We run container yards for terminals that don't want to do it themselves, and we build and repair our own equipment. Next is a driverless straddle carrier. It takes boxes from under the quay crane to the stack and can pass one box over another. We'd build about 30 a year, and each should leave our works for under €700,000. Our own fitters look after them on site, so wear parts must change without a workshop.

It lifts one 20 or 40 ft ISO box of up to 40 t, or two 20s together up to 50 t. Those two may stand anything from 76 mm to 1.5 m apart. Spacing is ISO 668, corner castings ISO 1161. A high-cube (2,896 mm) must pass over another with 300 mm clear. I want 12 m/min lifting at full load, 25 km/h on the straight, and a laden stop from top speed within 20 m. The navigation parks it within 100 mm sideways, 20 mm lengthwise and 3° of the box. The carrier has to make up the rest.

The sites set limits: 12 m high, 5.5 m wide driving straight, and the carrier itself no longer than a 40 ft box (12.19 m). It must turn inside a 12 m outer radius, be able to move over diagonally, and keep 300 mm clear on each side of a box when driving straight over it. The pavement takes 20 t per wheel standing and has 30 mm dips. There's salt air and rain, and no charging points, so it needs 24 hours between fuel stops. The yards are fenced, but it must still stop by itself for anything in its way. Ladders and walkways to ISO 14122.

## Design

## What the load does to the ground

I take 50 t for the empty machine, so 100 t laden. The hung mass is about 60 t: 50 t payload, an estimated 8 t spreader and 2 t of lifting beams. That is 590 kN on the ropes. The worst single box puts 40 t × 9.81 / 4 = 98 kN on each twistlock.

## Choices that set the layout

| Question | Option | At the brief's limits | Result |
|---|---|---|---|
| Wheels | four | 100 / 4 = 25 t each | over 20 t |
| | eight | 12.5 t | two more wheel units to pay for |
| | **six** | 16.7 t | chosen |
| Steering | front pair at 45° | outer radius 15.5 m | over 12 m |
| | **all wheels, ±45°** | 10.1 m | chosen |
| Energy | battery only | 24 h × 100 kW = 2.4 MWh, about 20 t of cells | too heavy |
| | **diesel-electric, 30 kWh buffer** | 250 kW set | chosen |
| Hoist | cylinders in the legs | 590 kN × 0.25 m/s at 180 bar = 490 l/min | over twice the oil everything else needs |
| | **one winch, four ropes** | 165 kW motor | chosen |
| Spreader booms | in line | at most 2,790 mm inside the frame each, for 3,866 of travel | impossible |
| | **side by side** | each retracts past the middle | chosen |

The middle wheels stay straight in a turn. They steer so that all six can point one way for diagonal travel.

Two side beams carry the wheels, and four legs carry a top frame with winch, engine and cabinet. The axles are 3,850 mm apart and the track is 4,440.

## A wheel unit, six times

One set of yoke plates serves all six places, which helps the price; of the yokes' welded parts only the mudguards differ. Its arm stands inboard of the tyre, and the steering post stands over the tyre's middle, so the wheel load doesn't bend the post. Braking does: 32 kNm / 0.808 m = 39.6 kN at the ground, about 2 m below the lower bush at full rebound. That gives 100 MPa in the 200 mm post.

The post turns and slides in two bronze bushes. A progressive rubber spring takes 50 of its 100 mm of bump travel at rated load, which leaves 50 for dips.

The four corner wheels are driven. 3,000 rpm through 30:1 on an 808 mm tyre radius gives 30 km/h. All six wheels have brakes: 6 × 39.6 kN slows 100 t at 2.4 m/s². Brakes on four wheels would need 22 m before any reaction time.

## Lifting level, and holding the swing

Two drums on one shaft line each wind a front and a rear rope, so both lifting beams rise together. Eight falls carry 74 kN each, or 90 on one side with the load fully shifted. Twins of 30 and 20 t, 1.5 m apart, make that 110, against 520 kN breaking load: a factor of 4.7, still to be checked against the hoist's duty class.

Each lifting beam is a 200 × 260 box. Half the spreader's load reaches it through carriage pads 345 mm from the middle: 142 kN × (1,270 − 345) mm = 131 kNm, about 110 MPa, or 140 with those twins.

Padded shoes of 30 mm plate run on the legs. In a full stop each leg takes 36 kN at 3.1 m above its foot joint and about 9 kN at 5.2 m. That is 158 kNm, or 97 MPa in the 280 × 690 × 8 box. A swinging load could double it.

## Finding the box

Two cameras on each end beam look down for the corner castings. They sit on the inner side, since the outer sides already stand at 12.19 m.

A carriage on each lifting beam shifts ±300 mm. Opposed shifts give skew. The spreader hangs on four chains, and its guide blocks allow ±25 mm lengthwise.

Each boom is a 300 × 570 box with 12 mm webs and 20 mm flanges. With 40 t on the spreader, 196 kN acts 3,397 mm beyond the boom's seat: 666 kNm, 157 MPa.

Two saddles carry the middle locks. They move 800 mm each, and their lock boxes rise 150 mm clear of a single container. The twistlock's smallest section is 33 mm: 98 kN / 855 mm² = 115 MPa. A sprung pin beside each lock bars its crank until the spreader has landed.

## What each axis needs and gets

| Axis | Needs | Has |
|---|---|---|
| Hoist | 590 kN | 613 rated: 1,020 Nm × 100 × 0.9 × 2 / 0.2995 m |
| Travel | about 20 kN rolling | 43 kN rated, 86 peak |
| Steering, standing | about 18 kNm | 22 at full lock, 35 straight |
| Side shift, laden | 284 kN × 0.2 = 57 kN | 86 kN pulling |
| Telescope, empty | about 10 kN | 15 pulling, 30 pushing |
| Saddle, empty | a few kN | 63 pulling; the 45 mm rods buckle at twice a stalled push |
| Lock box raise | about 1.5 kN | 3 kN |
| Twistlock, unloaded | friction only | 73 Nm |

The winch gearboxes bring their own drum bearings. A spherical roller bearing carries each drum's far end.

## Materials and processes at 30 a year

| Pieces | Material | Process and what it asks |
|---|---|---|
| Beams, legs, yokes, spreader | S355 | laser or flame cut, bent, welded; important bores machined after welding |
| Wheel posts, joint pins, twistlocks | 42CrMo4 | sawn or turned from bar; ground or milled where needed |
| Post and cap bushes | phosphor bronze | turned from cast tube |
| Leg guide strips | wear steel 450 HB | bent, preheated for welding |
| Slide pads | acetal | sawn from strip, bolted on shims |
| Engine hoods | stainless 304 | laser cut, bent |
| Ladders and rails | S235 | sawn, bent, hot-dipped; closed tubes vented |
| Platforms, walkway, deck | S355 | laser cut, hot-dipped |

The €700,000 aim rules out castings and forgings of our own. Cut plate needs no patterns, and 240 twistlocks a year can come from bar.

Wheel hubs, motors, tyres, winch gearboxes, cylinders, generator set, inverters, scanners, cameras and safety controllers are bought.

## Lines across moving joints

Cables run down the legs. The cables and hoses to each wheel pass its steering joint in a 1,000 mm free loop. A folding two-link arm takes two hoses and a cable to the spreader. Its tubes end 400 mm from the elbow, which leaves 22 mm between them at full lift; at 330 it would be under 5. Spring reels keep the lines inside the booms taut.

## Building and servicing it

1. Weld, machine and paint the frames. Press in the bushes.
2. Raise the wheel units into the side beams. Add springs, caps and steering.
3. Erect one side with its legs, enter the lifting beams, then close with the other side.
4. Equip the top frame on the floor, lift it on and bolt it.
5. Hang the spreader, reeve the ropes, and fit the hose arm and caged ladder.
6. Cable, fill, zero the steering and proof-load.

Pads unbolt from behind their plates, so most get a new shim without the guide coming apart. The eight on top of the lifting beams sit between stops: there the keeper plate comes off and the carriage is jacked up about 12 mm.

## Check against the brief

- **40 t single, 50 t twin:** to be tested by proof load. The hoist's rated margin is only 4%, before friction in the sheaves, which takes about half of it. That and the hung mass must be worked out before release; a 110:1 gearbox would add 10% and still lift at 13.6 m/min.
- **Box sizes and 76 mm to 1.5 m gap:** met, with locks 5,853 to 11,985 mm apart for single boxes, and gaps of 74 to 1,674 mm.
- **High-cube over high-cube:** met. The box hangs 14 mm below the landing faces: 6,300 − 14 − 2 × 2,896 = 494 mm, or 444 with the springs down. The laden tyres flatten too, by an estimated 50 to 70 mm, which leaves about 375 to 395 against 300. A lift to 6,200 would leave only 275 to 295.
- **12 m/min laden:** met by calculation, 15.
- **25 km/h:** met by gearing, 30, and by power: 4 × 55 kW leave 30 kN at 25 km/h against about 20.
- **Stop in 20 m:** to be tested. 14.6 m braking plus 0.4 s of reaction makes 18.
- **Parking error:** to be tested, also at night and in rain. The travel suffices: with 3° of skew it uses 251 of 300 mm sideways and 24 of 25 lengthwise. Without cameras the carrier couldn't see the error. Each sits 370 mm inboard of its lock, and a corner can lie 100 + 5,993 × sin 3° = 414 mm off, so it must see 784 mm to the side. From 0.8 m above the box its 100° lens sees 950. Over the upper of two high-cubes it gets no higher than 0.62 m and sees 735, but the end's other camera then has its own corner only 44 mm to the side.
- **Height, width, length:** met, at 10.5, 4.97 and 10.9 m, or 12.19 m long with the spreader at 40 ft. Twins 1.5 m apart stretch it to 13.61 m, within the boxes' own 13.62; the buyer must say whether that may be.
- **Turning and diagonal travel:** met, 10.1 m and ±45°.
- **300 mm beside a box:** met, about 460 running straight. At full lock it falls to about 195.
- **20 t per wheel:** missed with unequal twins. The mean is 16.7 t, and a fully shifted load adds 1.3 t on one side. Twins of 30 and 20 t, 1.5 m apart, add 2.5 t at one end: about 20.5 t, and tyres and hubs are rated for 19. The machine's mass or axle spacing must change, and tyres and hubs must be stronger; then scales must confirm it.
- **30 mm dips:** met, about 45 mm left on the heavier side, or 35 with unequal twins.
- **24 h on fuel:** to be tested. Two bays of 480 l at about 26 l/h give 37 h from brim-full.
- **Salt air:** to be tested. Paint, zinc, stainless and sealed doors serve it, but bare 304 pits near the sea: the hoods' sides and the control boxes' doors must be 316L or painted.
- **Stops for obstacles:** missed for low ones, else to be tested. Scanners slow it to 10 km/h, from which it needs 3 m of a 4 m field. But they look out 1.3 m up, and the bumpers start at 0.6 m, so both miss someone lying down. Lower scanners would strike the ground, as springs and tyres let the frame down by up to 170 mm. 3D scanners must look down from above as well, and see a dummy on the ground from beyond the 18 m stop.
- **Service on site:** to be tested with our fitters.
- **ISO 14122:** missed. The leg's lid at the upper ladder's head has no rail, and a gap of 190 × 240 mm is open between the ladder's head step and the deck. The rail must go round the beacon and be bolted on last, since the caged ladder's head comes in over the lid; a plate must close the gap. The lower ladders climb 3.56 m without fall protection, which ISO 14122-4 asks for above 3 m. Cages would make the carrier 6.3 m wide, so each needs a rail for a fall arrester. All three ladders' heads need a self-closing gate. The tread beside the engine is open at its rear end and for 0.3 m between hood and deck, and the girder along it stands only 0.6 m above it; all three places need a rail. Elsewhere the rails top out at 1,100 mm or more; 870 on the walkway and 1,070 on the platforms would be too low. Knee rails at 570, or at 430 and 860 in the higher end rails, let no gap pass 500. The platforms have toe boards; the right one is notched for the upper ladder's foot, which closes the notch with a plate of its own. The deck's rail runs on before the braking resistor. The lower ladders end 260 mm above the ground, of which springs and tyres can take 170. That puts the first rung at 293; a ladder 300 mm shorter would start at 660. The upper ladder's stiles and cage end 1.1 m above the deck, where the cage also serves as the side rail. The cage must start at least 2.2 m above the platform, not about 2, and be 650 mm wide inside, not 614.
- **€700,000:** not costed. Shared yoke plates, plate weldments and bar-turned locks serve it.

The least structural margin is at the end beam's gusset edge, an estimated 280 MPa at 40 t and 350 at proof load. The weld at the spreader frame's mouth is next, at about 220. Both keep the spreader light, but a failure there drops a box. A longer gusset must bring its edge under 355 / 1.5 = 237 MPa; thicker plate has no room between the lock covers and the 12.19 m limit. Both places need a strength and fatigue calculation, and the gusset's few extra kilos come off the hoist's 4%. Both get inspected after the proof load.

## Weak gusset, bare lid, high scanners

The model that follows doesn't have the longer gusset, the rails of the lid and the engine's tread, the plate beside the head step, the ladders' gates and fall arresters, the higher, wider cage, the lower mass or longer axle spacing, the stronger tyres and hubs, the 316L or painted panels or the 3D scanners yet. These and the weld at the spreader frame's mouth hold up its release.

design.py (build123d, millimetres) builds the pieces and their assembly, and ends with product, the parts list, where each made piece names the folder of its shop programs. Its other words: bodies: what moves as one, the first standing still; joins: how the copies of a body hold; joints: a tree, each at 0 in the pose drawn; stops: copies that meet at the end of a range; loops: pins that close a linkage; couples: gears, screws, belts and cables; rolls: how it runs on the floor; springs: their two ends; cables: drawn only; order: each copy with the way it comes from, and how far; show: about six seconds of the product at work; along: threaded on before the wire is fixed; carries: the load of its use; yearly: how many are made in a year; spec: the ratings, loads, sizes and flows of such a product; drives: what moves each axis; tools: tool points with their payload. Part 1 of 6:

FILE: design.py
"""Automated straddle carrier, one over one, with a separating twin-lift spreader.

X runs along travel, with the winch at the rear (-X). The engine is on the right (-Y), the walkway on the left (+Y).
"""
import math
from itertools import accumulate

from build123d import *


# ---------------------------------------------------------------- pose
TURN_RADIUS = 7200
LOCK_Z = 4120  # height of the spreader's landing faces
TWIN_OPEN = 180  # each twin saddle stands this far from closed

# ---------------------------------------------------------------- ranges
STEER_LOCK = 45
BOUNCE = 100  # spring travel each way
LOCK_LOW, LOCK_HIGH = 1200, 6300
SHIFT, SKEW, TWIN_TRAVEL, TWIN_RAISE = 300, 5, 800, 150
OIL_BAR, OIL_FLOW = 180, 110  # l/min from each side's pump

# ---------------------------------------------------------------- plates and bolts
WEB, FLANGE, CHEEK = 12, 20, 25
WELD_PLAY = 0.3  # round a tube or bar that is welded into a cut hole
CLEAR = {6: 6.6, 8: 9, 10: 11, 12: 13.5, 16: 17.5, 20: 22, 24: 26}  # ISO 273 clearance holes
HEX_HEAD = {6: (10, 4), 8: (13, 5.3), 10: (16, 6.4), 12: (18, 7.5), 16: (24, 10), 20: (30, 12.5), 24: (36, 15)}
PITCH = {6: 1, 8: 1.25, 10: 1.5, 12: 1.75, 16: 2, 18: 1, 20: 2.5, 22: 1.5, 24: 3, 36: 2, 150: 2}
SPOT, PILOT_PLAY = 2, 0.06  # depth of a face that is milled after welding, and play of a pilot in its H8 bore
SHIM_T = 4  # a shim is picked from 2 to 6 thick at assembly

# ---------------------------------------------------------------- side beams
AXLE_X, TRACK_Y = 3850, 2220
BEAM_W, BEAM_LO, BEAM_HI = 460, 2160, 3050
BEAM_IN = BEAM_W - 2 * WEB
BEAM_MID = (BEAM_LO + BEAM_HI) / 2
NOSE_X, NOSE_STEP, NOSE_END, NOSE_LO = 3950, 4080, 4950, 2060
NOSE_SLOTS, NOSE_HOLE_X = [(4235, 2295), (4235, 2780)], 4850
NOSE_COVER_X, NOSE_COVER, NOSE_COVER_BOLTS = 4750, (300, 380), (250, 330)
RECESS_X0, RECESS_X1, RECESS_DEEP, RECESS_T = 860, 1500, 170, 10
LADDER_X = (RECESS_X0 + RECESS_X1) / 2
POST_BAY = 420  # between the diaphragms on both sides of a wheel post
DIAPHRAGM_T = 10
GUARD_LO, GUARD_HI, GUARD_BACK, GUARD_TIP, GUARD_T = 690, 3050, 4750, 5100, 5
GUARD_MID = (GUARD_LO + GUARD_HI) / 2
GUARD_BOLT_X, GUARD_BOLT_Z = 4910, (840, 2900)
SCANNER_X, SCANNER_Z, SCANNER_BOLTS = 5070, 1170, [(-60, -100), (-60, 100)]
BUMPER_Z, BUMPER_BOLTS = 880, [(0, -120), (0, 120)]
PUMP_X, PUMP_BOLTS = -540, (560, 360)
SAE_C_PILOT, SAE_C_BOLTS = 127, [(0, -90.5), (0, 90.5)]  # SAE J744 C two-bolt pad
TANK_X, TANK_BOLTS = -1380, [(-225, 0), (225, 0)]
VALVE_X, VALVE_BOLTS = -1930, [(-190, 0), (190, 0)]
ACCUMULATOR_X = (1750, 1980)
FILLER_X = 2200
LAMP_X, STATION_AT = 4200, (-2050, 150)
FUEL_X, FUEL_BORE, FUEL_BOLTS = 2380, 62, [(x, y) for x in (-40, 40) for y in (-40, 40)]
MANHOLE_X, MANHOLE = 2130, (450, 350)  # in the fuel tank's floor
MANHOLE_BOLTS = [(i * x, k * y) for x, y in ((85, 194), (228, 85)) for i in (-1, 1) for k in (-1, 1)]
DROP_X, DROP_Y, DROP_D = 370, 130, 110  # a wheel's lines pass down through the beam this far from its post
BAY_DRAIN = (-1700, 0, 25)  # in the floor of the pump's bay
KERB_X = (-1830, -1370, 470, 1830)
SENSOR_X, SENSOR_Z, SENSOR_FRAME_W, SENSOR_BOLTS = 1180, 400, 440, [(-150, 0), (150, 0)]
BOX_X, BOX_Z, BOX_L, BOX_H, BOX_D, BOX_T = 2880, 1885, 740, 500, 400, 6  # control box
BOX_SCREWS = (700, 460)
SAFETY_L, INPUT_X, INPUT_L, MODULE_H = 200, -220, 140, 110  # safety controller and input module
GLAND_Z, GLAND_D, LINE_HOLE = BOX_Z + 120, 60, 80
BOX_WINDOW, SEAL_FREE, SEAL_T = (BOX_L - 80, BOX_H - 80), 6, 4
BREAKER_X, BREAKER_BOLTS = 245, [(-50, 0), (50, 0)]
BEZEL_X, BEZEL = -50, (520, 400)
BUTTONS = [(BEZEL_X + x, y) for x in (-150, -50, 50, 150) for y in (-10, 100)]
STOP_AT = (270, 50)

# ---------------------------------------------------------------- legs
LEG_X, LEG_W, LEG_T, LEG_BEND = 2875, 280, 8, 20
LEG_IN, LEG_OUT = 1760, TRACK_Y + BEAM_W / 2
LEG_Y, LEG_D = (LEG_IN + LEG_OUT) / 2, LEG_OUT - LEG_IN
FOOT_Z, FOOT_T, FOOT_W = 3950, 30, 440
LEG_LO, TOP_Z, LID_T = FOOT_Z + 2 * FOOT_T, 9245, 12
LEG_H = TOP_Z - LID_T - LEG_LO
STRIP_T, STRIP_TOP = 6, 7450
BEACON_Y, PORT_Z = 2305, 8430
KNEE_HOLE = (0, 70, 90)  # for the beacon's cable
RAIL_W, RAIL_Y, RAIL_LO = LEG_W + 2 * STRIP_T, LEG_IN - STRIP_T, 1500
FOOT_BOLTS = [(x, y) for x in (-182, 182) for y in (-170, 0, 170)]
FOOT_SLOT = (0, 0, 320, 90, 90)  # for the lines inside the leg
HEAD_BOLTS = [(x, y) for x in (-182, 182) for y in range(-260, 261, 130)]

# ---------------------------------------------------------------- wheel units; u runs outward along the axle
TYRE_R, TYRE_W, BEAD_D, RIM_W = 808, 498, 635, 330  # 18.00-25 on a 13.00-25 rim, ISO 4250
WHEEL_PCD, WHEEL_BOLTS, WHEEL_SEAT, RIM_DISC = 410, 20, 90, 16
HUB_D, HUB_PCD, HUB_BOLTS, HUB_PILOT, HUB_SEAT = 320, 280, 12, 200, 334
CARRIER_DRAIN_PCD = 350
HUB_BEARING, HUB_BEARING_U = (160, 240, 51), (-20, 89)  # 32032 X
ARM_BACK, ARM_FRONT, ARM_TOP_W, ARM_LOW_W, ARM_LO = -450, -290, 660, 500, 550
CARRIER_D, CARRIER_U, CARRIER_T = 406.4, -128, 30
MOTOR_D, MOTOR_PCD, MOTOR_FLANGE = 350, 410, 12
SPLINE_D, SPLINE_MODULE, SPLINE_TEETH, SPLINE_ANGLE = 60, 3, 18, 30  # DIN 5480, between motor and sun shaft
SPLINE_L, SPLINE_PLAY, SPLINE_LEAD = 65, 0.1, 1  # the play is that of the sliding fit 9H/8f
SUN_END_U, ROTOR_NOSE_U, SUN_END_ROOM = -190, -135, 3
SPINDLE_BORE, SPINDLE_NOSE_U, SUN_FLOAT = 62, 160, 0.3  # the spindle's nose keeps the sun gear in the hub
BRAKE_KNM = 32  # six of them slow 100 t at 2.4 m/s2
BRAKE_HOSE_X = 272
CROWN_Z, CROWN_T = 1680, 80
CROWN_TOP = CROWN_Z + CROWN_T
GUARD_ARC, MUDGUARD_FLAT, MUDGUARD_W, MUDGUARD_T = 780, 90, 470, 8
MUDGUARD_STAY_RISE = 25  # degrees
SLEEVE, SLEEVE_DRAINS, SLEEVE_DRAIN_D, SLEEVE_DRAIN_Z = (368, 200, 8), 4, 20, 8
FLAP_X, FLAP_Z, FLAP_T, FLAP_BOLTS = 875, 965, 8, [(-170, 0), (170, 0)]
POST_D, POST_TOP = 200, 2650
BUSH_D, BUSH_L, BUSH_RIM, NIPPLE_Z = 235, 130, 20, 2100
BUSH_TIGHT, BUSH_PLAY = 0.09, 0.3  # the press closes a bush's bore by about its oversize
WIPER_D, WIPER_T = 220, 10
HOUSING_D, HOUSING_WALL = 304.8, 40  # 12 inch tube, before it is bored
HOUSING_LO, HOUSING_HI = CROWN_TOP + BOUNCE + BUSH_RIM, POST_TOP - BOUNCE - BUSH_RIM
HEAD_T, HEAD_PILOT, HEAD_PCD, HEAD_TURN = 30, 12, 154, 20  # a bolt and a dowel stand HEAD_TURN to each side of the square's flats
DOWEL_D, DOWEL_L, DOWEL_SEAT = 25, 80, 24.97  # R7 in the post and the spring cap, H7 in the head and the beam
THRUST = (200, 280, 62)  # 51240
SPRING_LO, SPRING_SEAT, SPRING_BOLTS = POST_TOP + HEAD_T + THRUST[2], 350, [(-145, 0), (145, 0)]
SPRING_H = BEAM_HI - SPRING_LO
SQUARE, SQUARE_L, SQUARE_PLAY = 90, 580, 0.3  # steering shaft
CAP, CAP_T, CAP_BOLTS, CAP_BORE = (450, 430), 40, (390, 330), 180
CAP_DOWELS = [(-135, -165), (135, 165)]  # they take the steering cylinder's force
CAP_TOP = BEAM_HI + CAP_T
JOURNAL_D, JOURNAL_L, CAP_RIM = 160, 50, 10
HUB_THREAD, HUB_NUT_T, HUB_NUT_Z = 150, 24, -JOURNAL_L - 0.5
LEVER_Z, LEVER_T, LEVER_R, LEVER_REST = 3155, 40, 210, 77
LEVER_BORE, LEVER_HUB_H, EYE_BUSH_D = 150, 135, 50
ANCHOR_X, ANCHOR_L = 945, 360  # from a post to its cylinder's rear pin, and the block behind that pin
ANCHOR_H = LEVER_Z - LEVER_T / 2 - BEAM_HI
NECK_D, NECK_H, NECK_NIPPLE, POST_LID_T = 168, 170, 100, 6
POST_LID_TOP = LEVER_Z + LEVER_T / 2 + NECK_H + POST_LID_T
SENSOR_ARM_Z, SENSOR_ARM_BOLTS = POST_LID_TOP + 30, [(-15, 0), (15, 0)]
HUB_RATIO, TRAVEL_NM, TRAVEL_PEAK_NM, TRAVEL_KMH = 30, 300, 600, 30

# ---------------------------------------------------------------- cylinders: bore, rod, tube, closed length, stroke, pin, bar
STEER_RAM = (125, 63, 145, 760, 320, 40, OIL_BAR)
STEER_PUSH_BAR = 135  # on its piston side, so that it pushes as hard as it pulls
SHIFT_RAM = (90, 45, 105, 1060, 610, 30, OIL_BAR)
BOOM_RAM = (80, 56, 95, 5160, 3876, 30, 60)  # its valve keeps the push under half of what would buckle it
TWIN_RAM = (70, 45, 80, 1140, 810, 30, 140)  # its rod bears a stalled push at full stroke
RAISE_RAM = (40, 22, 50, 450, 160, 30, 35)
LOCK_RAM = (32, 20, 42, 252, 86, 16, 35)  # the ends of its stroke are the lock's two positions
RAM_SPARE = 5  # stroke left unused at each end
FORK = {40: (90, LEVER_T + 1, 110), 30: (60, CHEEK + 1, 50)}  # by pin: width, gap, depth of the gap
PIN_PLAY, PIN_HEAD, PIN_END, KEEPER_OUT = 0.2, 8, 4, 12  # a pin's keeper bolt stands KEEPER_OUT beside its shank
LUG_REACH = 60  # from a lug's root to its pin

# ---------------------------------------------------------------- platforms, ladders and rails
RAIL_D, RAIL_WALL, RAIL_BEND = 40, 3, 120
KNEE_D, COPE = 30, 14  # a coped tube is sawn this far from the middle of its post
VENT_D, VENT_AT = 10, 40  # a hole near each coped end opens the tube to the zinc bath
PLATFORM_X0, PLATFORM_X1, PLATFORM_Z, TREAD_T = 380, 1640, 3550, 10
PLATFORM_BOLT_X, PLATFORM_TOE_H, PLATFORM_CORNER = (620, 1540), 110, 8
PLATFORM_RAIL, PLATFORM_RAIL_AT = (1040, 1080), [(940, -190, 0)]  # hoops: width and height; x, y and turn on their floor
GATE_RAIL, GATE_RAIL_AT = (340, 1080), [(420, 30, 90), (690, 165, 0), (1610, 0, 90)]
DECK_RAIL, DECK_GATE_AT, GATE_SOCKET, GATE_BOLT_Z = (560, 1100), (1985, -1260, 90), (57, 150, 8), 125
DECK_RAIL_AT = [(2965, y, 90) for y in (720, 1370, -1200, -560, 80)] + [(1985, y, 90) for y in (-630, 0, 630, 1260)] + [(2630, 1670, 0), (2265, -1670, 0)]
WALK_RAIL, WALK_RAIL_AT = (3420, 1080), [(-610, 245, 0)]
HIGH_RAIL, HIGH_RAIL_AT = (1140, 1380), [(1750, 245, 0)]
END_RAIL, END_RAIL_AT = (440, 1250), [(-2340, -25, 90), (2340, -25, -90)]
KNEE_Z, END_KNEES = 570, [860, 430]  # no gap passes 500
RUNG_D, RUNG_L, RUNG_PITCH, STILE = 25, 440, 290, (60, 10)
LOW_LADDER_L, LOW_PITCH, STAY_DEEP = 3300, 297, 135  # 150 behind the rungs, ISO 14122-4
TOP_LADDER_X, TOP_LADDER_IN, TOP_LADDER_L, TOP_LADDER_LEAN = 1590, 60, 6900, 9.5
STAY_BOLTS, LADDER_FOOT_BOLTS, LADDER_HEAD_BOLTS = [(-150, 0), (150, 0)], [(0, -60), (0, 60)], [(100, -60), (100, 170)]
CAGE_AT, CAGE_DEEP, CAGE_W, CAGE_BAR = (2000, 3400, 4800, 5835, 6870), 700, 620, (40, 6)

# ---------------------------------------------------------------- top frame
CROSS_H = 615
CROSS_Z, CROSS_L = TOP_Z - CROSS_H / 2, 2 * (LEG_IN - 2 * CHEEK)
CROSS_COVER_Y, CROSS_COVER_Z = 1170, 9000
GIRDER_Y, GIRDER = 600, (300, 600, 8)
UNDER_Z = TOP_Z - GIRDER[1]
BEARER_X, BEARER = (-1950, -250, 1450), (100, 150, 8)
SILL = (80, 180, 8)
FLOOR_T = 12
FLOOR_Z = UNDER_Z + SILL[1] + FLOOR_T
HOUSE_X, HOUSE_Y, HOUSE_L, HOUSE_W, HOUSE_TOP, HOOD_T = -385, -1910, 4070, 920, 10000, 2
HOOD_L, HOOD_LO = HOUSE_L / 2 - 10, FLOOR_Z - 70
HOOD_END_L, HOOD_SEAM, HOOD_BOLTS, HOOD_BOLT_Z = 440, 10, (-600, 600), FLOOR_Z - 45
HOOD_MAIN_X, HOOD_END_X = -(HOOD_END_L + HOOD_SEAM) / 2, (HOOD_L - HOOD_END_L) / 2  # outward from the middle of each half
HOOD_BOLT_X = [HOOD_END_X, *[HOOD_MAIN_X + x for x in HOOD_BOLTS]]
GENSET_X, GENSET_BOLTS = -550, [(x, y) for x in (-1300, 800) for y in (-355, 355)]
GENSET_HOLE, GENSET_HOLE_D = (450, -1660), 160
EARTH_AT = {"Engine": (900, -200), "Cabinet": (-880, 120)}  # on each floor
EXHAUST_Z, TAIL_PIPE_D, TAIL_PIPE_IN = 9750, 139.7, 90
RADIATOR_W, RADIATOR_H = 840, 810
HOOD_DOOR, HOOD_DOOR_T, HOOD_WINDOW, HOOD_LATCHES, HOOD_DOOR_Z = (1540, 1000), 1.5, (1400, 880), (1470, 860), FLOOR_Z + 620
SERVICE_X0, SERVICE_Y, SERVICE_W, SERVICE_T = -2100, -1095, 620, 4  # the tread beside the engine
CABINET_X, CABINET_Y, CABINET_L, CABINET_D, CABINET_TOP, CABINET_T = -90, 1525, 3920, 550, 9980, 3
CABINET_H = CABINET_TOP - FLOOR_Z
DOOR_X, DOOR, DOOR_WINDOW, DOOR_SCREWS = (-1455, -485, 485, 1455), (930, 1060), (830, 980), (880, 760)
DOOR_T, HINGE_D, HINGE_L, HINGE_OUT = 2, 16, 50, 10
DOOR_LATCHES = [(DOOR_SCREWS[0] / 2, k * DOOR_SCREWS[1] / 2) for k in (-1, 1)]
FAN_Z, FAN_BOLTS = 780, (440, 440)
MODULE_L, MODULE_SLOT, MODULE_BOLTS = 600, 430, [(-330, 0), (330, 0)]
WALK_X, WALK_Y, WALK_L, WALK_W = -10, 2130, 4740, 640
DECK_X0, DECK_X1, DECK_W = 1950, 3000, 3400
TOE_H, TOE_T, TOE_L = 150, 5, DECK_W - 40
DECK_BOLT_X, WALK_BOLT_Y = (2080, 2300), (WALK_Y - 200, WALK_Y + 100)
RESISTOR_AT, RESISTOR_BOLTS, RESISTOR_HOLE = (2660, -90), [(0, -525), (0, 525)], (2550, 0)
SHELF_AT, SHELF_Z = (2870, 720), TOP_Z + TREAD_T + DECK_RAIL[1] + RAIL_D / 2 + 8
BATTERY_X, BATTERY_Y, BATTERY_Z, BATTERY = 480, 870, 9600, (2640, 540, 450)
BATTERY_BOLTS = (2700, 400)
JUNCTION_X, JUNCTION_BOLTS = (-1950, -1330), [(-255, 0), (255, 0)]
MAST_AT, MAST_H = (170, 190), 880
DRIVE_BOX_X, DRIVE_BOX_Y, DRIVE_BOX_Z, DRIVE_BOX_BOLTS = -3450, 530, 8900, [(0, -450), (0, 450)]
AERIAL_Y, AERIAL_Z, AERIAL_REACH = 2380, 8390, 350

# ---------------------------------------------------------------- winch and ropes
ROPE_D, FALLS = 24, 2
SHEAVE_R, SHEAVE_W, SHEAVE_Y, SHEAVE_TURN = 250, 80, 1270, 45
SHEAVE_GRIP = SHEAVE_W + 2 + 2 * FLANGE
FALL = SHEAVE_R * math.sin(math.radians(SHEAVE_TURN))  # each fall hangs this far from its sheave's middle, in X and in Y
KEEPER_R, KEEPER_T = SHEAVE_R + 26, 6  # a quarter of the rope's diameter outside the sheave's rim
DRUM_D, DRUM_Y0, DRUM_L, DRUM_RIM, DRUM_PCD = 559, 745, 550, 700, 480
DRUM_WALL, DRUM_VENT = 25, (200, 0, 25)
GROOVE_D, GROOVE_PITCH, TURNS = 575, 27, 6
DRUM_R = (GROOVE_D + ROPE_D) / 2
BED_T = 30
BED_Z, SHAFT_H = TOP_Z + BED_T, 355  # IEC 355 shaft height
WINCH_H = SHIM_T + SHAFT_H
WINCH_X, WINCH_Z = -LEG_X - FALL + DRUM_R, BED_Z + WINCH_H
WINCH_FEET = (680, 500)
COUPLING_Y, COUPLING_GAP, COUPLING_PCD, COUPLING_T, COUPLING_GUARD_BOLTS = 513, 3, 150, 10, [(-130, 0), (130, 0)]
KEY, KEY_FLOOR, KEY_OUT = (20, 12, 45), 27.5, 31  # DIN 6885 for a 70 shaft
DRUM_BEARING_T, DRUM_ENCODER_BOLTS = 65, [(0, -80), (0, 80)]
PEDESTAL_Y, PEDESTAL_T, PEDESTAL_PCD, PEDESTAL_BORE, PEDESTAL_SEAT, OUTER_Y = 600, 40, 350, 280, 400, 1340
PEDESTAL_BOLTS = [(-210, 62), (210, 62)]
STUB_D, STUB_IN, STUB_BOLTS = 100, 150, (190, 190)  # the stub reaches STUB_IN into the barrel
COWL_R, COWL_FLAT, COWL_T = 390, 170, 3
LEAD_Y = SHEAVE_Y - FALL - TURNS * GROOVE_PITCH  # where the front rope leaves the drum; its fleet angle runs from 1.1 to 2.7 degrees
LEAD_X, LEAD_Z = LEG_X - FALL - SHEAVE_R, WINCH_Z - DRUM_R - SHEAVE_R  # the front rope's deck sheave
ROPE_GUARD_W, ROPE_GUARD_L, ROPE_GUARD_T = 160, 950, 4
ROPE_END_X, ROPE_LUG_Z, ROPE_LUG_H = LEG_W / 2 + 65, 9080, 160
SOCKET_Z, SOCKET_L, SOCKET_STUD = 8480, 330, (36, 720)
WINCH_RATIO, WINCH_NM, WINCH_PEAK_NM, WINCH_EFFICIENCY = 100, 1020, 1800, 0.9

# ---------------------------------------------------------------- lifting beams; heights from the landing faces
LIFT_W, LIFT_LO, LIFT_HI, LIFT_FLAT, LIFT_KNEE = 200, 840, 1100, 960, 1130
LIFT_WEB, LIFT_FLANGE, TRACK_L, TRACK_T = 15, 25, 1670, 3
LIFT_IN = LIFT_W - 2 * LIFT_WEB
LIFT_END_LO, LIFT_END_HI, LIFT_BEND, FLANGE_INSET = 670, 900, 75, 30
LIFT_TOP_BLEND, LIFT_UNDER_BLEND = 120, 300  # in the inside corners of the webs
SHOE_Z, SHOE_H, SHOE_D = (LIFT_END_LO + LIFT_END_HI) / 2, 340, 190
SHOE_T = 30  # the shoes hold the hanging load back in an emergency stop
PAD_L, PAD_W, PAD_T, PAD_LEAD, PAD_PLAY, PAD_BOLTS = 340, 80, 20, 3, 0.5, [(-140, 0), (140, 0)]
PAD_H = SHIM_T + PAD_T
PAD_GAP = PAD_H + PAD_PLAY
SHOE_PLAY = 3  # at each end of a lifting beam, for the legs to flex
LIFT_END = RAIL_Y - PAD_H - SHOE_PLAY - SHOE_T
SHOE_PAD = 115  # from the shoe's back to the middle of its side pads
SHEAVE_Z = 1230
CARRIAGE_L, CARRIAGE_PAD, ROOF_PAD_X, PAD_STOP = 1080, 345, 43, (20, 16)
CHEEK_X = LIFT_W / 2 + PAD_GAP + CHEEK / 2
HANGER_GRIP = 2 * CHEEK_X + CHEEK
BIG_PIN, HANGER_PIN, HANGER_EAR, HANGER_LUG_X = 60, 90, 80, 112
LUG_GRIP = 2 * HANGER_LUG_X + CHEEK
CHAIN_Y, MASTER_LINK, CHAIN_LINK = 510, (160, 100, 32), (130, 40, 26)  # inside length, inside width and bar
CHAIN_HI = 762
CHAIN_LO = CHAIN_HI + HANGER_PIN - PIN_PLAY - 2 * MASTER_LINK[0] - CHAIN_LINK[0]
SPACER_D, SPACER_L = 120, 108.2
KEEPER_Z, KEEPER_BOLT_Y = 830, (-90, -30, 30, 90)
KEEPER_BOLTS = [(k * CHEEK_X, y) for k in (-1, 1) for y in KEEPER_BOLT_Y]
GUIDE_D, GUIDE_FLOAT, CHAIN_SLACK = 80, 25, 20  # the spreader swings GUIDE_FLOAT each way, and rises CHAIN_SLACK as it lands
GUIDE_BLOCK, GUIDE_PLAY, GUIDE_BOLTS, GUIDE_LIP = (110, 140, 6), 0.5, (84, 120), 20
GUIDE_CAP_T, GUIDE_FOOT_T = 6, 10
SHIFT_Y, SHIFT_Z = 900, 1225
CARRIAGE_TOP = LIFT_HI + TRACK_T + PAD_GAP + FLANGE
ARM_X, ARM_Y, ARM_HI, ARM_LO_Z, ARM_L = 2660, -900, 8440, 1230, 3580  # folding hose arm
ARM_TUBE, ARM_CHEEK, ARM_EYE = (80, 30, 3), 15, 400

# ---------------------------------------------------------------- spreader; heights from the landing faces
LOCK_40, LOCK_20, LOCK_Y = 11985 / 2, 5853 / 2, 2259 / 2  # ISO 668
BOX_HALF, BOX_HEIGHT = 2438 / 2, 2591  # ISO 668
BOOM_TRAVEL = LOCK_40 - LOCK_20
BOOM_W, BOOM_LO, BOOM_HI, BOOM_TAIL = 300, 130, 700, 320
BOOM_GAP = PAD_H + 2  # with play for a welded box
BOOM_Y = WEB / 2 + BOOM_GAP + BOOM_W / 2
BOOM_MID = (BOOM_LO + BOOM_HI) / 2
END_W, END_H = 200, 240
GUSSET_BLEND = 300
FRAME_X, FRAME_MOUTH, FRAME_TOP_W = 3000, 2790, 820
FRAME_IN = BOOM_Y + BOOM_W / 2 + BOOM_GAP
FRAME_LO, FRAME_HI = BOOM_LO - BOOM_GAP, BOOM_HI + BOOM_GAP
FRAME_TOP = FRAME_HI + CHEEK
COLLAR_Z = FRAME_TOP + GUIDE_CAP_T + CHAIN_SLACK
SEAT_X, MOUTH_PAD_X, TAIL_PAD_X, TAIL_PAD_Z = 2595, 2495, 500, 630  # a boom rests on pads at the frame's mouth, and bears up on pads at its own tail
PAD_LANES = [k * (BOOM_W - PAD_W) / 2 for k in (-1, 1)]  # over and under a boom's webs
RIB_H, RIB_X = 60, [SEAT_X + 90 * k for k in range(-2, 3)]
BOOM_RAM_Y, BOOM_RAM_Z = 480, 170
REST_X, REST_HALF, REST_CAP, REST_BOLTS = 2450, 80, 66, [(0, -64), (0, 64)]
REEL_X, REEL_Y, REEL_D, REEL_W, REEL_BOLTS = -2500, -290, 440, 220, (200, 100)  # inside the retracted boom
REEL_ARM_X, REEL_ARM_T, REEL_ARM_BOLTS = -2930, 10, (70, 100)
BOOM_LINE_Z, MANIFOLD_BOLTS = 185, [(-60, 0), (60, 0)]
CAMERA_Y, CAMERA_Z, CAMERA_BOLTS = 760, 165, [(-52, 0), (52, 0)]
TWIN_RAM_Z = 470
SLIDE_PLAY = 1  # where welded steel slides on steel
SADDLE_W, SADDLE_LO, SADDLE_H, SADDLE_PAD = 260, 15, 750, 230
SADDLE_IN, SADDLE_OUT = FRAME_TOP_W / 2 + SLIDE_PLAY, BOX_HALF + SLIDE_PLAY
SADDLE_ROOF_L, SADDLE_CORNER = 1160, 30
TWIN_W, TWIN_PIN, TWIN_PIN_Z = SADDLE_W - 2 * (FLANGE + SLIDE_PLAY), 40, (340, 500)
SADDLE_X = LOCK_40 - 2 * LOCK_20 + TWIN_OPEN
SADDLE_BOLTS = [(x, FRAME_HI - 10 - SLIDE_PLAY) for x in (-60, 60)]
BLOCK_L, BLOCK_T, BLOCK_BORE = 420, 80, 72
BLOCK_OUT = BOX_HALF - LOCK_Y
BLOCK_DRAINS, DRAIN_D = [(60, 115), (-50, 290)], 9
LOCK_BEARING, LOCK_SEAT_Z, BEARING_TIGHT = (60, 95, 23), 44, 0.03  # GE 60 SX
COVER_T, COVER_PCD, COVER_BOLT_TURNS = 12, 136, (75, 180, 285)
SHANK_D, SHANK_FLATS, LOCK_HEAD, LOCK_THREAD = 48, 40, (104, 56), 36  # head for the ISO 1161 aperture, 124.5 x 63.5
LOCK_TIP, LOCK_NECK, LOCK_TOP, LOCK_NUT_T = -101, -42, 161, 36  # the head turns under the casting's top, 28.5 thick
CRANK_Z, CRANK_R, CRANK_DISC = BLOCK_T + 20.3, 60, 114
CRANK_TIP = CRANK_R * math.sqrt(0.5)
LOCK_ANCHOR = (CRANK_TIP, 295)
LANDING_AT, LANDING_D, LANDING_TAIL, LANDING_HEAD, LANDING_ROOM = (-40, 55), 20, 16, 40, 30
LANDING_SEAT, LANDING_COLLAR, LANDING_OUT = 15, 6, 24
LANDING_LIFT, LANDING_HANGING = LANDING_OUT + 1, LANDING_OUT + LOCK_NECK + 28.5  # the pin's whole travel, and its lift over a hanging container
FEELER_Y, FEELER_Z, FEELER_T = 105, 139, 10  # the landing sensor's post
LANDING_SPRING = (26, 2.5, BLOCK_T - LANDING_SEAT - LANDING_COLLAR)  # outside, wire, fitted length
RAISE_AT, RAISE_LO = (-40, 230), BLOCK_T + LUG_REACH
RAISE_HI = RAISE_LO + RAISE_RAM[3] + RAM_SPARE + TWIN_RAISE
SPREADER_VALVE_X, SPREADER_BOX_X, TRAY_X, TRAY_Y = 2520, 2100, 1470, 230
SPREADER_LAMP = (170, 100, 280)

# ---------------------------------------------------------------- materials and finishes
S355, S235, WEAR, CRMO = "structural steel S355", "mild steel S235", "wear steel 450 HB", "alloy steel 42CrMo4"
BRONZE, STAINLESS = "phosphor bronze", "stainless steel 304"
WHITE, BEIGE, YELLOW, BLACK = "#e6e9ea paint", "#cfccc4 paint", "#e8b90c paint", "#1c1e22 paint"
GREY, DARK, BLUE, ZINC = "#b9bbb8 paint", "#4c555c paint", "#3d7c9b paint", "zinc steel"


# ================================================================ features that many pieces share
PIECES = {}
ON_FLOOR = (Align.CENTER, Align.CENTER, Align.MIN)


def listed(function, entry):
    PIECES[" ".join(w.capitalize() if i == 0 or w[1:2].isdigit() else w for i, w in enumerate(function.__name__.split("_")[1:]))] = entry
    return function


def made(material, finish, **more):
    """Lists make_<piece> as a piece that the shop makes."""
    return lambda f: listed(f, {"folder": f.__name__[5:], "material": material, "finish": finish, **more})


def bought(name, finish=None, kg=None, material="steel", **more):
    """Lists make_<piece> as a standard part, or with finish and mass as a unit that is sold as such."""
    unit = {"finish": finish, "material": material, "grams": round(kg * 1000)} if finish else {}
    return lambda f: listed(f, {"bought": name, **unit, **more})


def thread(d, start, end, male=False):
    return {"male": male, "d": d, "pitch": PITCH[d], "from": list(start), "to": list(end)}


def polar(r, angle):
    return r * math.cos(math.radians(angle)), r * math.sin(math.radians(angle))


def circle_of(pcd, count, start=0):
    return [polar(pcd / 2, start + 360 * k / count) for k in range(count)]


def corners(length, width):
    return [(x * length / 2, y * width / 2) for x in (-1, 1) for y in (-1, 1)]


def sized(points, *size):
    return [(*p, *size) for p in points]


def span(x0, x1, y0, y1, r=0):
    return [(x0, y0, r), (x1, y0, r), (x1, y1, r), (x0, y1, r)]


def oblong(length, width, r=0):
    return span(-length / 2, length / 2, -width / 2, width / 2, r)


def both_sides(half):
    """An outline that is symmetric about x = 0, from its right half."""
    return [*half, *[(-x, *rest) for x, *rest in reversed(half)]]


def outline(points, plane=Plane.XY, corner=fillet):
    """A polygon; a third number at a point rounds that corner."""
    with BuildSketch(plane) as sketch:
        Polygon(*[p[:2] for p in points], align=None)
        for x, y, *size in points:
            if size and size[0]:
                corner(sketch.vertices().sort_by_distance((x, y, 0))[0], size[0])
    return sketch.sketch


def lathe_section(points):
    """Half a round piece from (diameter, z) points; a third number chamfers that corner."""
    return outline([(d / 2, *rest) for d, *rest in points], Plane.XZ, chamfer)


def band(path, t, radius):
    """The section of bent sheet along its middle line; a third number at a point is that bend's own inside radius."""
    ways = [(Vector(*b[:2]) - Vector(*a[:2])).normalized() for a, b in zip(path, path[1:])]
    left, right = [], []
    for (x, y, *own), a, b in zip(path, [ways[0], *ways], [*ways, ways[-1]]):
        out = Vector(-a.Y - b.Y, a.X + b.X) * (t / 2 / (1 + a.dot(b)))
        turn, r = a.cross(b).Z, own[0] if own else radius
        radii = (0, 0) if abs(turn) < 1e-9 else (r, r + t) if turn > 0 else (r + t, r)
        left.append((x + out.X, y + out.Y, radii[0]))
        right.append((x - out.X, y - out.Y, radii[1]))
    return outline(right + left[::-1])


def plate(t, shape, holes=(), slots=(), windows=()):
    """A flat piece about z = 0. shape: an outline or a diameter; holes: (x, y, d); slots: (x, y, length, width, angle)."""
    with BuildPart() as piece:
        with BuildSketch():
            if isinstance(shape, list):
                add(outline(shape))
            else:
                Circle(shape / 2)
            for x, y, d in holes:
                with Locations((x, y)):
                    Circle(d / 2, mode=Mode.SUBTRACT)
            for x, y, length, width, angle in slots:
                with Locations((x, y)):
                    SlotOverall(length, width, rotation=angle, mode=Mode.SUBTRACT)
            for window in windows:
                add(outline(window), mode=Mode.SUBTRACT)
        extrude(amount=t / 2, both=True)
    return piece.part


def drill(places, d, depth):
    """Holes in the open part, each from its place down that place's -z."""
    with Locations(*places):
        Cylinder(d / 2, depth, align=(Align.CENTER, Align.CENTER, Align.MAX), mode=Mode.SUBTRACT)


def block(x0, x1, y0, y1, z0, z1, r=0, mode=Mode.ADD):
    """A block in the open part, its upright edges rounded by r."""
    extrude(outline(span(x0, x1, y0, y1, r), Plane.XY.offset(z0)), amount=z1 - z0, mode=mode)


def boss(place, d, length, mode=Mode.ADD):
    """A round boss in the open part, from its place along that place's +z."""
    with Locations(place):
        Cylinder(d / 2, length, align=ON_FLOOR, mode=mode)


def turned(points):
    with BuildPart() as piece:
        revolve(lathe_section(points), Axis.Z)
    return piece.part


def ring(bore, d, z0, z1, edge=0):
    return turned([(bore, z0, edge), (d, z0, edge), (d, z1, edge), (bore, z1, edge)])


def folded(path, t, radius, length):
    """Bent sheet of one section, about z = 0."""
    with BuildPart() as piece:
        extrude(band(path, t, radius), amount=length / 2, both=True)
    return piece.part


def round_stock(d, length, wall=0):
    """Bar or tube from z = 0."""
    with BuildPart() as piece:
        with BuildSketch():
            Circle(d / 2)
            if wall:
                Circle(d / 2 - wall, mode=Mode.SUBTRACT)
        extrude(amount=length)
    return piece.part


def flat_stock(w, h, length):
    """Flat or square bar from z = 0."""
    with BuildPart() as piece:
        Box(w, h, length, align=ON_FLOOR)
    return piece.part


def hollow_stock(w, h, wall, length):
    """Rectangular hollow section about z = 0."""
    with BuildPart() as piece:
        with BuildSketch():
            RectangleRounded(w, h, 2 * wall)
            RectangleRounded(w - 2 * wall, h - 2 * wall, wall, mode=Mode.SUBTRACT)
        extrude(amount=length / 2, both=True)
    return piece.part


def hoop(width, height):
    """A handrail with both its posts, bent from one tube. Its feet pass through the floor at z = 0 and stay open, to vent it in the zinc bath and to drain."""
    with BuildPart() as piece:
        with BuildLine(Plane.XZ) as path:
            FilletPolyline((-width / 2, -TREAD_T), (-width / 2, height), (width / 2, height), (width / 2, -TREAD_T), radius=RAIL_BEND)
        with BuildSketch(Plane((-width / 2, 0, -TREAD_T))):
            Circle(RAIL_D / 2)
            Circle(RAIL_D / 2 - RAIL_WALL, mode=Mode.SUBTRACT)
        sweep(path=path.line)
    return piece.part


def post_holes(rail, places):
    """Where hoops of that size, at (x, y, turn), stand in their floor."""
    return [(x + k * polar(rail[0] / 2, turn)[0], y + k * polar(rail[0] / 2, turn)[1], RAIL_D + WELD_PLAY) for x, y, turn in places for k in (-1, 1)]


def knee_rail(rail):
    """Coped at both ends to the posts, whose middles are at z = 0 and z = the hoop's width."""
    with BuildPart() as tube:
        with Locations((0, 0, COPE)):
            add(round_stock(KNEE_D, rail[0] - 2 * COPE, RAIL_WALL))
        drill([aim(0, RAIL_D, z, Y) for z in (0, rail[0])], RAIL_D, 2 * RAIL_D)
        drill([aim(0, -KNEE_D / 2, z, -Y) for z in (VENT_AT, rail[0] - VENT_AT)], VENT_D, KNEE_D / 2)
    return tube.part


def lug(t, pin, reach, root, tip, keeper=False):
    """An eye plate with its pin at the origin and its root at x = -reach; the ears of a fork are tapped for the keeper bolt."""
    return plate(t, [(-reach, -root / 2), (tip, -tip, tip - 4), (tip, tip, tip - 4), (-reach, root / 2)], [(0, 0, pin)] + keeper * [(-keeper_x(pin), 0, 8)])


def footed_lug(reach, foot):
    """A cylinder's lug whose long foot, at x = -reach, spreads the moment along the plate."""
    neck, toe = 46, 12 - reach
    shape = [(-reach, -foot / 2), (toe, -foot / 2), (-55, -neck), (38, -38, 34), (38, 38, 34), (-55, neck), (toe, foot / 2), (-reach, foot / 2)]
    return plate(CHEEK, shape, [(0, 0, 30)])


def grommet(hole, t):
    """About the middle of its plate."""
    lip, face = t / 2 + 3, t / 2
    return turned([(hole - 6, -lip), (hole + 8, -lip), (hole + 8, -face), (hole, -face), (hole, face), (hole + 8, face), (hole + 8, lip), (hole - 6, lip)])


def door_seal(window):
    """Round an opening, behind the door at z = 0. It is drawn as thick as it is sold, and the door squeezes it by a third."""
    with BuildPart() as seal:
        with BuildSketch():
            RectangleRounded(window[0] + 24, window[1] + 24, 32)
            RectangleRounded(window[0] + 4, window[1] + 4, 22, mode=Mode.SUBTRACT)
        extrude(amount=-SEAL_FREE)
    return seal.part


def pad_holes(points, turn=0):
    """For the bolts of the pads at those points."""
    return [(x + polar(out, turn)[0], y + polar(out, turn)[1], CLEAR[8]) for x, y in points for out, _ in PAD_BOLTS]


# ---------------------------------------------------------------- places
X, Y, Z = Vector(1, 0, 0), Vector(0, 1, 0), Vector(0, 0, 1)


def flat(x=0, y=0, z=0, turn=0):
    return Location((x, y, z), (0, 0, turn))


def aim(x, y, z, z_dir, x_dir=None):
    return Plane((x, y, z), x_dir or (Y if abs(Vector(z_dir).X) > 0.9 else X), z_dir).location


def along(x, y, z, e=1):
    """Upright and lengthwise: the piece's x runs along e * X, its y upward."""
    return aim(x, y, z, Y * -e, X * e)


def across(x, y, z, s=1):
    """Upright and crosswise: the piece's x runs along s * Y, its y upward."""
    return aim(x, y, z, X * s, Y * s)


# ================================================================ fasteners, pins and cylinders
def hex_bolt(d, length):
    """Class 10.9, torqued, and locked and sealed with thread compound."""
    flats, head = HEX_HEAD[d]
    with BuildPart() as bolt:
        with BuildSketch():
            RegularPolygon(flats / 2, 6, major_radius=False)
        extrude(amount=head)
        boss(flat(z=-length), d, length)
    return bolt.part


def socket_screw(points, key, deep):
    with BuildPart() as screw:
        revolve(lathe_section(points), Axis.Z)
        with BuildSketch(Plane.XY.offset(points[-1][1])):
            RegularPolygon(key / 2, 6, major_radius=False)
        extrude(amount=-deep, mode=Mode.SUBTRACT)
    return screw.part


@bought("ISO4017 M6x12")
def make_bolt_m6x12():
    return hex_bolt(6, 12)


@bought("ISO4017 M6x16")
def make_bolt_m6x16():
    return hex_bolt(6, 16)


@bought("ISO4017 M8x16")
def make_bolt_m8x16():
    return hex_bolt(8, 16)


@bought("ISO4017 M8x20")
def make_bolt_m8x20():
    return hex_bolt(8, 20)


@bought("ISO4017 M8x30")
def make_bolt_m8x30():
    return hex_bolt(8, 30)


@bought("ISO4017 M8x40")
def make_bolt_m8x40():
    return hex_bolt(8, 40)


@bought("ISO4017 M8x45")
def make_bolt_m8x45():
    return hex_bolt(8, 45)


@bought("ISO4017 M8x50")
def make_bolt_m8x50():
    return hex_bolt(8, 50)


@bought("ISO4017 M10x16")
def make_bolt_m10x16():
    return hex_bolt(10, 16)


@bought("ISO4017 M10x20")
def make_bolt_m10x20():
    return hex_bolt(10, 20)


@bought("ISO4017 M10x80")
def make_bolt_m10x80():
    return hex_bolt(10, 80)


@bought("ISO4017 M12x25")
def make_bolt_m12x25():
    return hex_bolt(12, 25)


@bought("ISO4017 M12x30")
def make_bolt_m12x30():
    return hex_bolt(12, 30)


@bought("ISO4017 M16x30")
def make_bolt_m16x30():
    return hex_bolt(16, 30)


@bought("ISO4017 M16x50")
def make_bolt_m16x50():
    return hex_bolt(16, 50)


@bought("ISO4017 M16x60")
def make_bolt_m16x60():
    return hex_bolt(16, 60)


@bought("ISO4017 M20x45")
def make_bolt_m20x45():
    return hex_bolt(20, 45)


@bought("ISO4017 M20x60")
def make_bolt_m20x60():
    return hex_bolt(20, 60)


@bought("ISO4017 M24x50")
def make_bolt_m24x50():
    return hex_bolt(24, 50)


@bought("ISO4017 M24x60")
def make_bolt_m24x60():
    return hex_bolt(24, 60)


@bought("ISO4017 M24x70")
def make_bolt_m24x70():
    return hex_bolt(24, 70)


def keeper_x(pin):
    return pin / 2 + KEEPER_OUT


def clevis_pin(d, grip):
    """Its head lies on z = 0; one bolt through the head keeps it from turning and from walking out."""
    shank, head, end = d - PIN_PLAY, d + 42, -grip - PIN_END
    with BuildPart() as pin:
        revolve(lathe_section([(0, PIN_HEAD), (head, PIN_HEAD, 1), (head, 0), (shank, 0), (shank, end, 2), (0, end)]), Axis.Z)
        drill([flat(keeper_x(d), 0, PIN_HEAD)], CLEAR[8], PIN_HEAD)
    return pin.part


@made(CRMO, "chrome")
def make_steering_pin():
    return clevis_pin(40, FORK[40][0])


@made(CRMO, ZINC)
def make_fork_pin():
    return clevis_pin(30, FORK[30][0])


@made(CRMO, ZINC)
def make_sheave_pin():
    return clevis_pin(BIG_PIN, SHEAVE_GRIP)


@made(CRMO, ZINC)
def make_hanger_pin():
    """The rated load bends it to 140 MPa, a quarter of its yield."""
    return clevis_pin(HANGER_PIN, HANGER_GRIP)


@made(CRMO, ZINC)
def make_lug_pin():
    return clevis_pin(HANGER_PIN, LUG_GRIP)


@made(CRMO, ZINC)
def make_saddle_pin():
    return clevis_pin(TWIN_PIN, SADDLE_W)


PINS = {
    "Steering pin": (40, FORK[40][0]),
    "Fork pin": (30, FORK[30][0]),
    "Sheave pin": (BIG_PIN, SHEAVE_GRIP),
    "Hanger pin": (HANGER_PIN, HANGER_GRIP),
    "Lug pin": (HANGER_PIN, LUG_GRIP),
    "Saddle pin": (TWIN_PIN, SADDLE_W),
}


def fork_threads(pin, way):
    wide, gap, _ = FORK[pin]
    return [thread(8, (way * keeper_x(pin), 0, wide / 2), (way * keeper_x(pin), 0, gap / 2))]


def fork_end(pin, way):
    """A cylinder's fork in the open part: its pin stands along z at the origin, its neck points along way * x."""
    wide, gap, deep = FORK[pin]
    boss(flat(z=-wide / 2), 2 * pin, wide)
    block(*sorted((0, way * (deep + 15))), -pin, pin, -wide / 2, wide / 2)
    Box(2 * deep, 2 * pin, gap, mode=Mode.SUBTRACT)
    Cylinder(pin / 2, wide, mode=Mode.SUBTRACT)
    drill([flat(way * keeper_x(pin), 0, wide / 2)], 8, wide / 2)


def ram_ports(ram):
    """The mouths of a cylinder's two oil ports, from its rear pin."""
    neck = FORK[ram[5]][2] + 15
    return [(x, 0, ram[2] / 2 + 15) for x in (neck + 45, ram[3] - neck - 90)]


def ram_barrel(ram):
    """The rear pin is at the origin, the rod leaves toward +x."""
    bore, rod, tube, closed, stroke, pin, _ = ram
    neck = FORK[pin][2] + 15
    mouth = closed - neck - 10
    with BuildPart() as barrel:
        fork_end(pin, 1)
        boss(aim(neck, 0, 0, X), tube, mouth - neck)
        for x, y, z in ram_ports(ram):
            boss(flat(x, y), 30, z)
        drill([aim(mouth, 0, 0, X)], rod + 0.1, 70)
        drill([aim(mouth - 70, 0, 0, X)], bore, stroke + 60)
    return barrel.part


def ram_rod(ram):
    """The rod's pin is at the origin, the piston lies toward -x."""
    bore, rod, tube, closed, stroke, pin, _ = ram
    neck = FORK[pin][2] + 15
    with BuildPart() as piece:
        fork_end(pin, -1)
        boss(aim(-neck, 0, 0, -X), rod, stroke + 80)
        boss(aim(-neck - stroke - 80, 0, 0, -X), bore - 0.1, 60)
    return piece.part


def ram_name(ram):
    more = {STEER_RAM: f", {STEER_PUSH_BAR} on the piston side", LOCK_RAM: ", stroke sensor and spherical eyes"}.get(ram, " and stroke sensor")
    return f"hydraulic cylinder {ram[0]}/{ram[1]} x {ram[4]}, {ram[5]} mm pins, with holding and relief valves set to {ram[6]} bar{more}"


def ram_newtons(ram):
    """Pull and push."""
    return [math.pi / 4 * area * ram[6] / 10 for area in (ram[0] ** 2 - ram[1] ** 2, ram[0] ** 2)]


@made("acetal (POM)", "black plastic")
def make_slide_pad():
    """Bolted from behind its plate, so that it slides out for a new shim without taking the guide apart."""
    with BuildPart() as pad:
        Box(PAD_L, PAD_W, PAD_T, align=ON_FLOOR)
        chamfer(pad.edges().filter_by(Axis.Y).group_by(Axis.Z)[-1], PAD_LEAD)
        drill([flat(x, y, PAD_T) for x, y in PAD_BOLTS], 8, PAD_T)
    return pad.part


@made(S235, ZINC)
def make_pad_shim():
    """Sets a pad's play, and takes up its wear"""
    return plate(SHIM_T, oblong(PAD_L, PAD_W, 3), pad_holes([(0, 0)]))


# ================================================================ side beams
def flare(x):
    """The web's upper edge where it rises into the foot of a leg, from +x to -x."""
    return [(x + dx, *rest) for dx, *rest in both_sides([(610, BEAM_HI, 200), (250, 3830), (FOOT_W / 2, FOOT_Z)])]


def beam_web(x0, x1, leg, slots=()):
    shape = [(x0, BEAM_LO), (x1, BEAM_LO), (x1, BEAM_HI), *flare(leg), (x0, BEAM_HI)]
    return plate(WEB, shape, sized([(leg, 3220), (leg, 3350)], 100), slots)


@made(S355, WHITE)
def make_outer_rear_web():
    return beam_web(-NOSE_X, RECESS_X0, -LEG_X)

@made(S355, WHITE)
def make_outer_front_web():
    return beam_web(RECESS_X1, NOSE_X, LEG_X)


@made(S355, WHITE)
def make_inner_rear_web():
    """With hand holes to the pump and to the tank's drain, and two lashing holes."""
    return beam_web(-NOSE_X, RECESS_X0, -LEG_X, [(-600, 2580, 460, 300, 90), (-1590, 2410, 270, 170, 0), *sized([(-3500, 2430), (-3500, 2560)], 110, 90, 0)])


@made(S355, WHITE)
def make_inner_front_web():
    return beam_web(RECESS_X0, NOSE_X, LEG_X, sized([(3500, 2430), (3500, 2560)], 110, 90, 0))


def front_flange(end):
    """The flange's outline ahead of the joint, notched on its outer (+y) edge for the ladder."""
    edge, notch = BEAM_IN / 2, BEAM_W / 2 - RECESS_DEEP
    return [(RECESS_X0, -edge), (end, -edge), (end, edge), (RECESS_X1, edge), (RECESS_X1, notch), (RECESS_X0, notch)]


def drop_hole(x):
    return x + (DROP_X if x <= 0 else -DROP_X), DROP_Y, DROP_D


def spring_mouth(x):
    return [(x, 0, SPRING_SEAT), drop_hole(x), *[(x + dx, dy, d) for dx, dy, d in sized(corners(*CAP_BOLTS), 20) + sized(CAP_DOWELS, DOWEL_D)]]


def nose_hatch(x):
    return [(x, 0, 200), *[(x + dx, dy, 8) for dx, dy in corners(*NOSE_COVER_BOLTS)]]


@made(S235, WHITE)
def make_nose_cover():
    return plate(BOX_T, oblong(*NOSE_COVER, 20), sized(corners(*NOSE_COVER_BOLTS), CLEAR[8]))


@made(S355, WHITE)
def make_top_rear_flange():
    holes = [*spring_mouth(-AXLE_X), *spring_mouth(0), (PUMP_X, 0, 280), (TANK_X, 0, 80), (VALVE_X, 0, 60), (-LAMP_X, 0, 12), *nose_hatch(-NOSE_COVER_X)]
    holes += [(PUMP_X + x, y, 20) for x, y in corners(*PUMP_BOLTS)]
    holes += [(TANK_X + x, y, 12) for x, y in TANK_BOLTS] + [(VALVE_X + x, y, 12) for x, y in VALVE_BOLTS]
    return plate(FLANGE, span(-NOSE_END, RECESS_X0, -BEAM_IN / 2, BEAM_IN / 2), holes)


@made(S355, WHITE)
def make_top_front_flange():
    fuel = [(x + dx, dy, d) for x in (FILLER_X, FUEL_X) for dx, dy, d in [(0, 0, FUEL_BORE), *sized(FUEL_BOLTS, 8)]]
    return plate(FLANGE, front_flange(NOSE_END), [*spring_mouth(AXLE_X), (LAMP_X, 0, 12), *nose_hatch(NOSE_COVER_X), *fuel, *[(x, 0, 20) for x in ACCUMULATOR_X]])


@made(S355, WHITE)
def make_bottom_rear_flange():
    return plate(FLANGE, span(-NOSE_STEP, RECESS_X0, -BEAM_IN / 2, BEAM_IN / 2), [*sized([(-AXLE_X, 0), (0, 0)], HOUSING_D + WELD_PLAY), drop_hole(-AXLE_X), drop_hole(0), (*STATION_AT, 16), BAY_DRAIN])


@made(S355, WHITE)
def make_bottom_front_flange():
    holes = [(AXLE_X, 0, HOUSING_D + WELD_PLAY), drop_hole(AXLE_X), *[(MANHOLE_X + x, y, 10) for x, y in MANHOLE_BOLTS]]
    return plate(FLANGE, front_flange(NOSE_STEP), holes, [(MANHOLE_X, 0, *MANHOLE, 0)])


@made(S355, WHITE)
def make_diaphragm():
    """Two of them close the fuel tank, the bay ahead of the ladder: they are seal-welded all round through its manhole, and it is air-tested"""
    return plate(DIAPHRAGM_T, oblong(BEAM_IN, BEAM_HI - BEAM_LO - 2 * FLANGE))


@made(S355, WHITE)
def make_housing_shelf():
    """Holds the upper end of a post housing"""
    return plate(FLANGE, oblong(POST_BAY, BEAM_IN), [(0, 0, HOUSING_D + WELD_PLAY)])


@made(S355, WHITE)
def make_post_housing():
    """It is bored right through for its two bushes once it is welded into the beam."""
    with BuildPart() as housing:
        add(ring(BUSH_D, HOUSING_D, 0, HOUSING_HI - HOUSING_LO))
        drill([aim(0, HOUSING_D / 2, NIPPLE_Z - HOUSING_LO, Y)], 6, HOUSING_WALL)
    return housing.part


@made(S355, WHITE)
def make_ladder_recess():
    half = (RECESS_X1 - RECESS_X0 - RECESS_T) / 2
    with BuildPart() as recess:
        extrude(band(both_sides([(half, RECESS_DEEP), (half, RECESS_T / 2)]), RECESS_T, 24), amount=(BEAM_HI - BEAM_LO) / 2, both=True)
        drill([aim(x, RECESS_T, 0, Y) for x, _ in STAY_BOLTS], 10, RECESS_T)
    return recess.part


@made(S355, WHITE)
def make_nose_side():
    return plate(WEB, span(NOSE_X, NOSE_END, NOSE_LO, BEAM_HI), [(GUARD_BOLT_X, GUARD_BOLT_Z[1], 10)], sized(NOSE_SLOTS, 270, 170, 0))


@made(S355, WHITE)
def make_nose_floor():
    return plate(WEB, span(NOSE_STEP, NOSE_END, -BEAM_IN / 2, BEAM_IN / 2), [(NOSE_HOLE_X, 0, LINE_HOLE)])


@made(S355, WHITE)
def make_guard_post():
    side, middle = BEAM_W / 2, (GUARD_LO + NOSE_LO) / 2
    with BuildPart() as post:
        path = [(NOSE_END, side - 5), (GUARD_BACK, side - 5), (GUARD_BACK, 5 - side), (NOSE_END, 5 - side)]
        extrude(band(path, 10, 24), amount=middle - GUARD_LO, both=True)
        drill([aim(GUARD_BOLT_X, s * side, GUARD_BOLT_Z[0] - middle, Y * s) for s in (-1, 1)], 10, 10)
    return post.part


@made(S355, WHITE)
def make_foot_arch():
    """Braces the two flares of a foot; the steering cylinder passes under it."""
    return plate(WEB, both_sides([(BEAM_IN / 2, 0), (BEAM_IN / 2, -520), (165, -520), (165, -160, 160)]))


def foot_outline():
    """A leg's flange, with a tongue that carries the guide rail through."""
    inner = RAIL_Y - TRACK_Y
    return both_sides([(FOOT_W / 2, BEAM_W / 2), (FOOT_W / 2, -BEAM_W / 2), (RAIL_W / 2 - 1, -BEAM_W / 2), (RAIL_W / 2 - 1, inner + 1, 34)])


@made(S355, WHITE)
def make_foot_plate():
    return plate(FOOT_T, foot_outline(), sized(FOOT_BOLTS, 24), [FOOT_SLOT])


@made(S355, BLACK)
def make_lower_rail():
    deep = TRACK_Y - BEAM_W / 2 - RAIL_Y
    return folded(both_sides([(RAIL_W / 2 - 5, deep), (RAIL_W / 2 - 5, 5)]), 10, 24, FOOT_Z - RAIL_LO)


@made(S355, WHITE)
def make_anchor_block():
    return flat_stock(90, ANCHOR_H, ANCHOR_L)


@bought(f"self-lubricating filament-wound bush {STEER_RAM[5]} x {EYE_BUSH_D} x {LEVER_T}, sealed, 140 MPa", "black plastic", 0.055, "phenolic laminate")
def make_eye_bush():
    return ring(STEER_RAM[5], EYE_BUSH_D + 0.06, -LEVER_T / 2, LEVER_T / 2, 1)


@made(S355, WHITE)
def make_anchor_lug():
    return lug(LEVER_T, EYE_BUSH_D, 200, 130, 55)


@made(S235, WHITE)
def make_cable_kerb():
    return plate(6, span(-220, 220, 0, 90), slots=sized([(x, 45) for x in range(-160, 161, 80)], 56, 14, 90))


@made(S235, WHITE)
def make_platform_bracket():
    high = PLATFORM_Z - BEAM_HI
    shape = [(RECESS_X0, 0), (RECESS_X0, high), (PLATFORM_X0, high), (PLATFORM_X0, high - 70), (RECESS_X0 - 80, 60), (RECESS_X0 - 80, 0)]
    with BuildPart() as bracket:
        add(plate(FLANGE, shape, windows=[[(RECESS_X0 - 80, 150, 10), (RECESS_X0 - 80, high - 70, 10), (PLATFORM_X0 + 100, high - 70, 10)]]))
        drill([aim(PLATFORM_BOLT_X[0], high, 0, Y)], 10, 20)
    return bracket.part


@made(S235, WHITE)
def make_platform_post():
    high = PLATFORM_Z - BEAM_HI
    with BuildPart() as post:
        Box(80, FLANGE, high, align=ON_FLOOR)
        drill([flat(z=high)], 10, 20)
    return post.part


@made(S235, DARK)
def make_sensor_frame():
    """A braced hanger that holds the magnet sensor just above the pavement."""
    high, bays = BEAM_LO - SENSOR_Z, []
    for low in (80, 920):
        bays += [[(-185, low, 8), (170, low, 8), (-185, low + 730, 8)], [(185, low + 50, 8), (185, low + 780, 8), (-170, low + 780, 8)]]
    return plate(WEB, span(-SENSOR_FRAME_W / 2, SENSOR_FRAME_W / 2, -40, high), sized(SENSOR_BOLTS, 12), windows=bays)


@made(S235, DARK)
def make_sensor_frame_edge():
    return flat_stock(*STILE, BEAM_LO - SENSOR_Z)
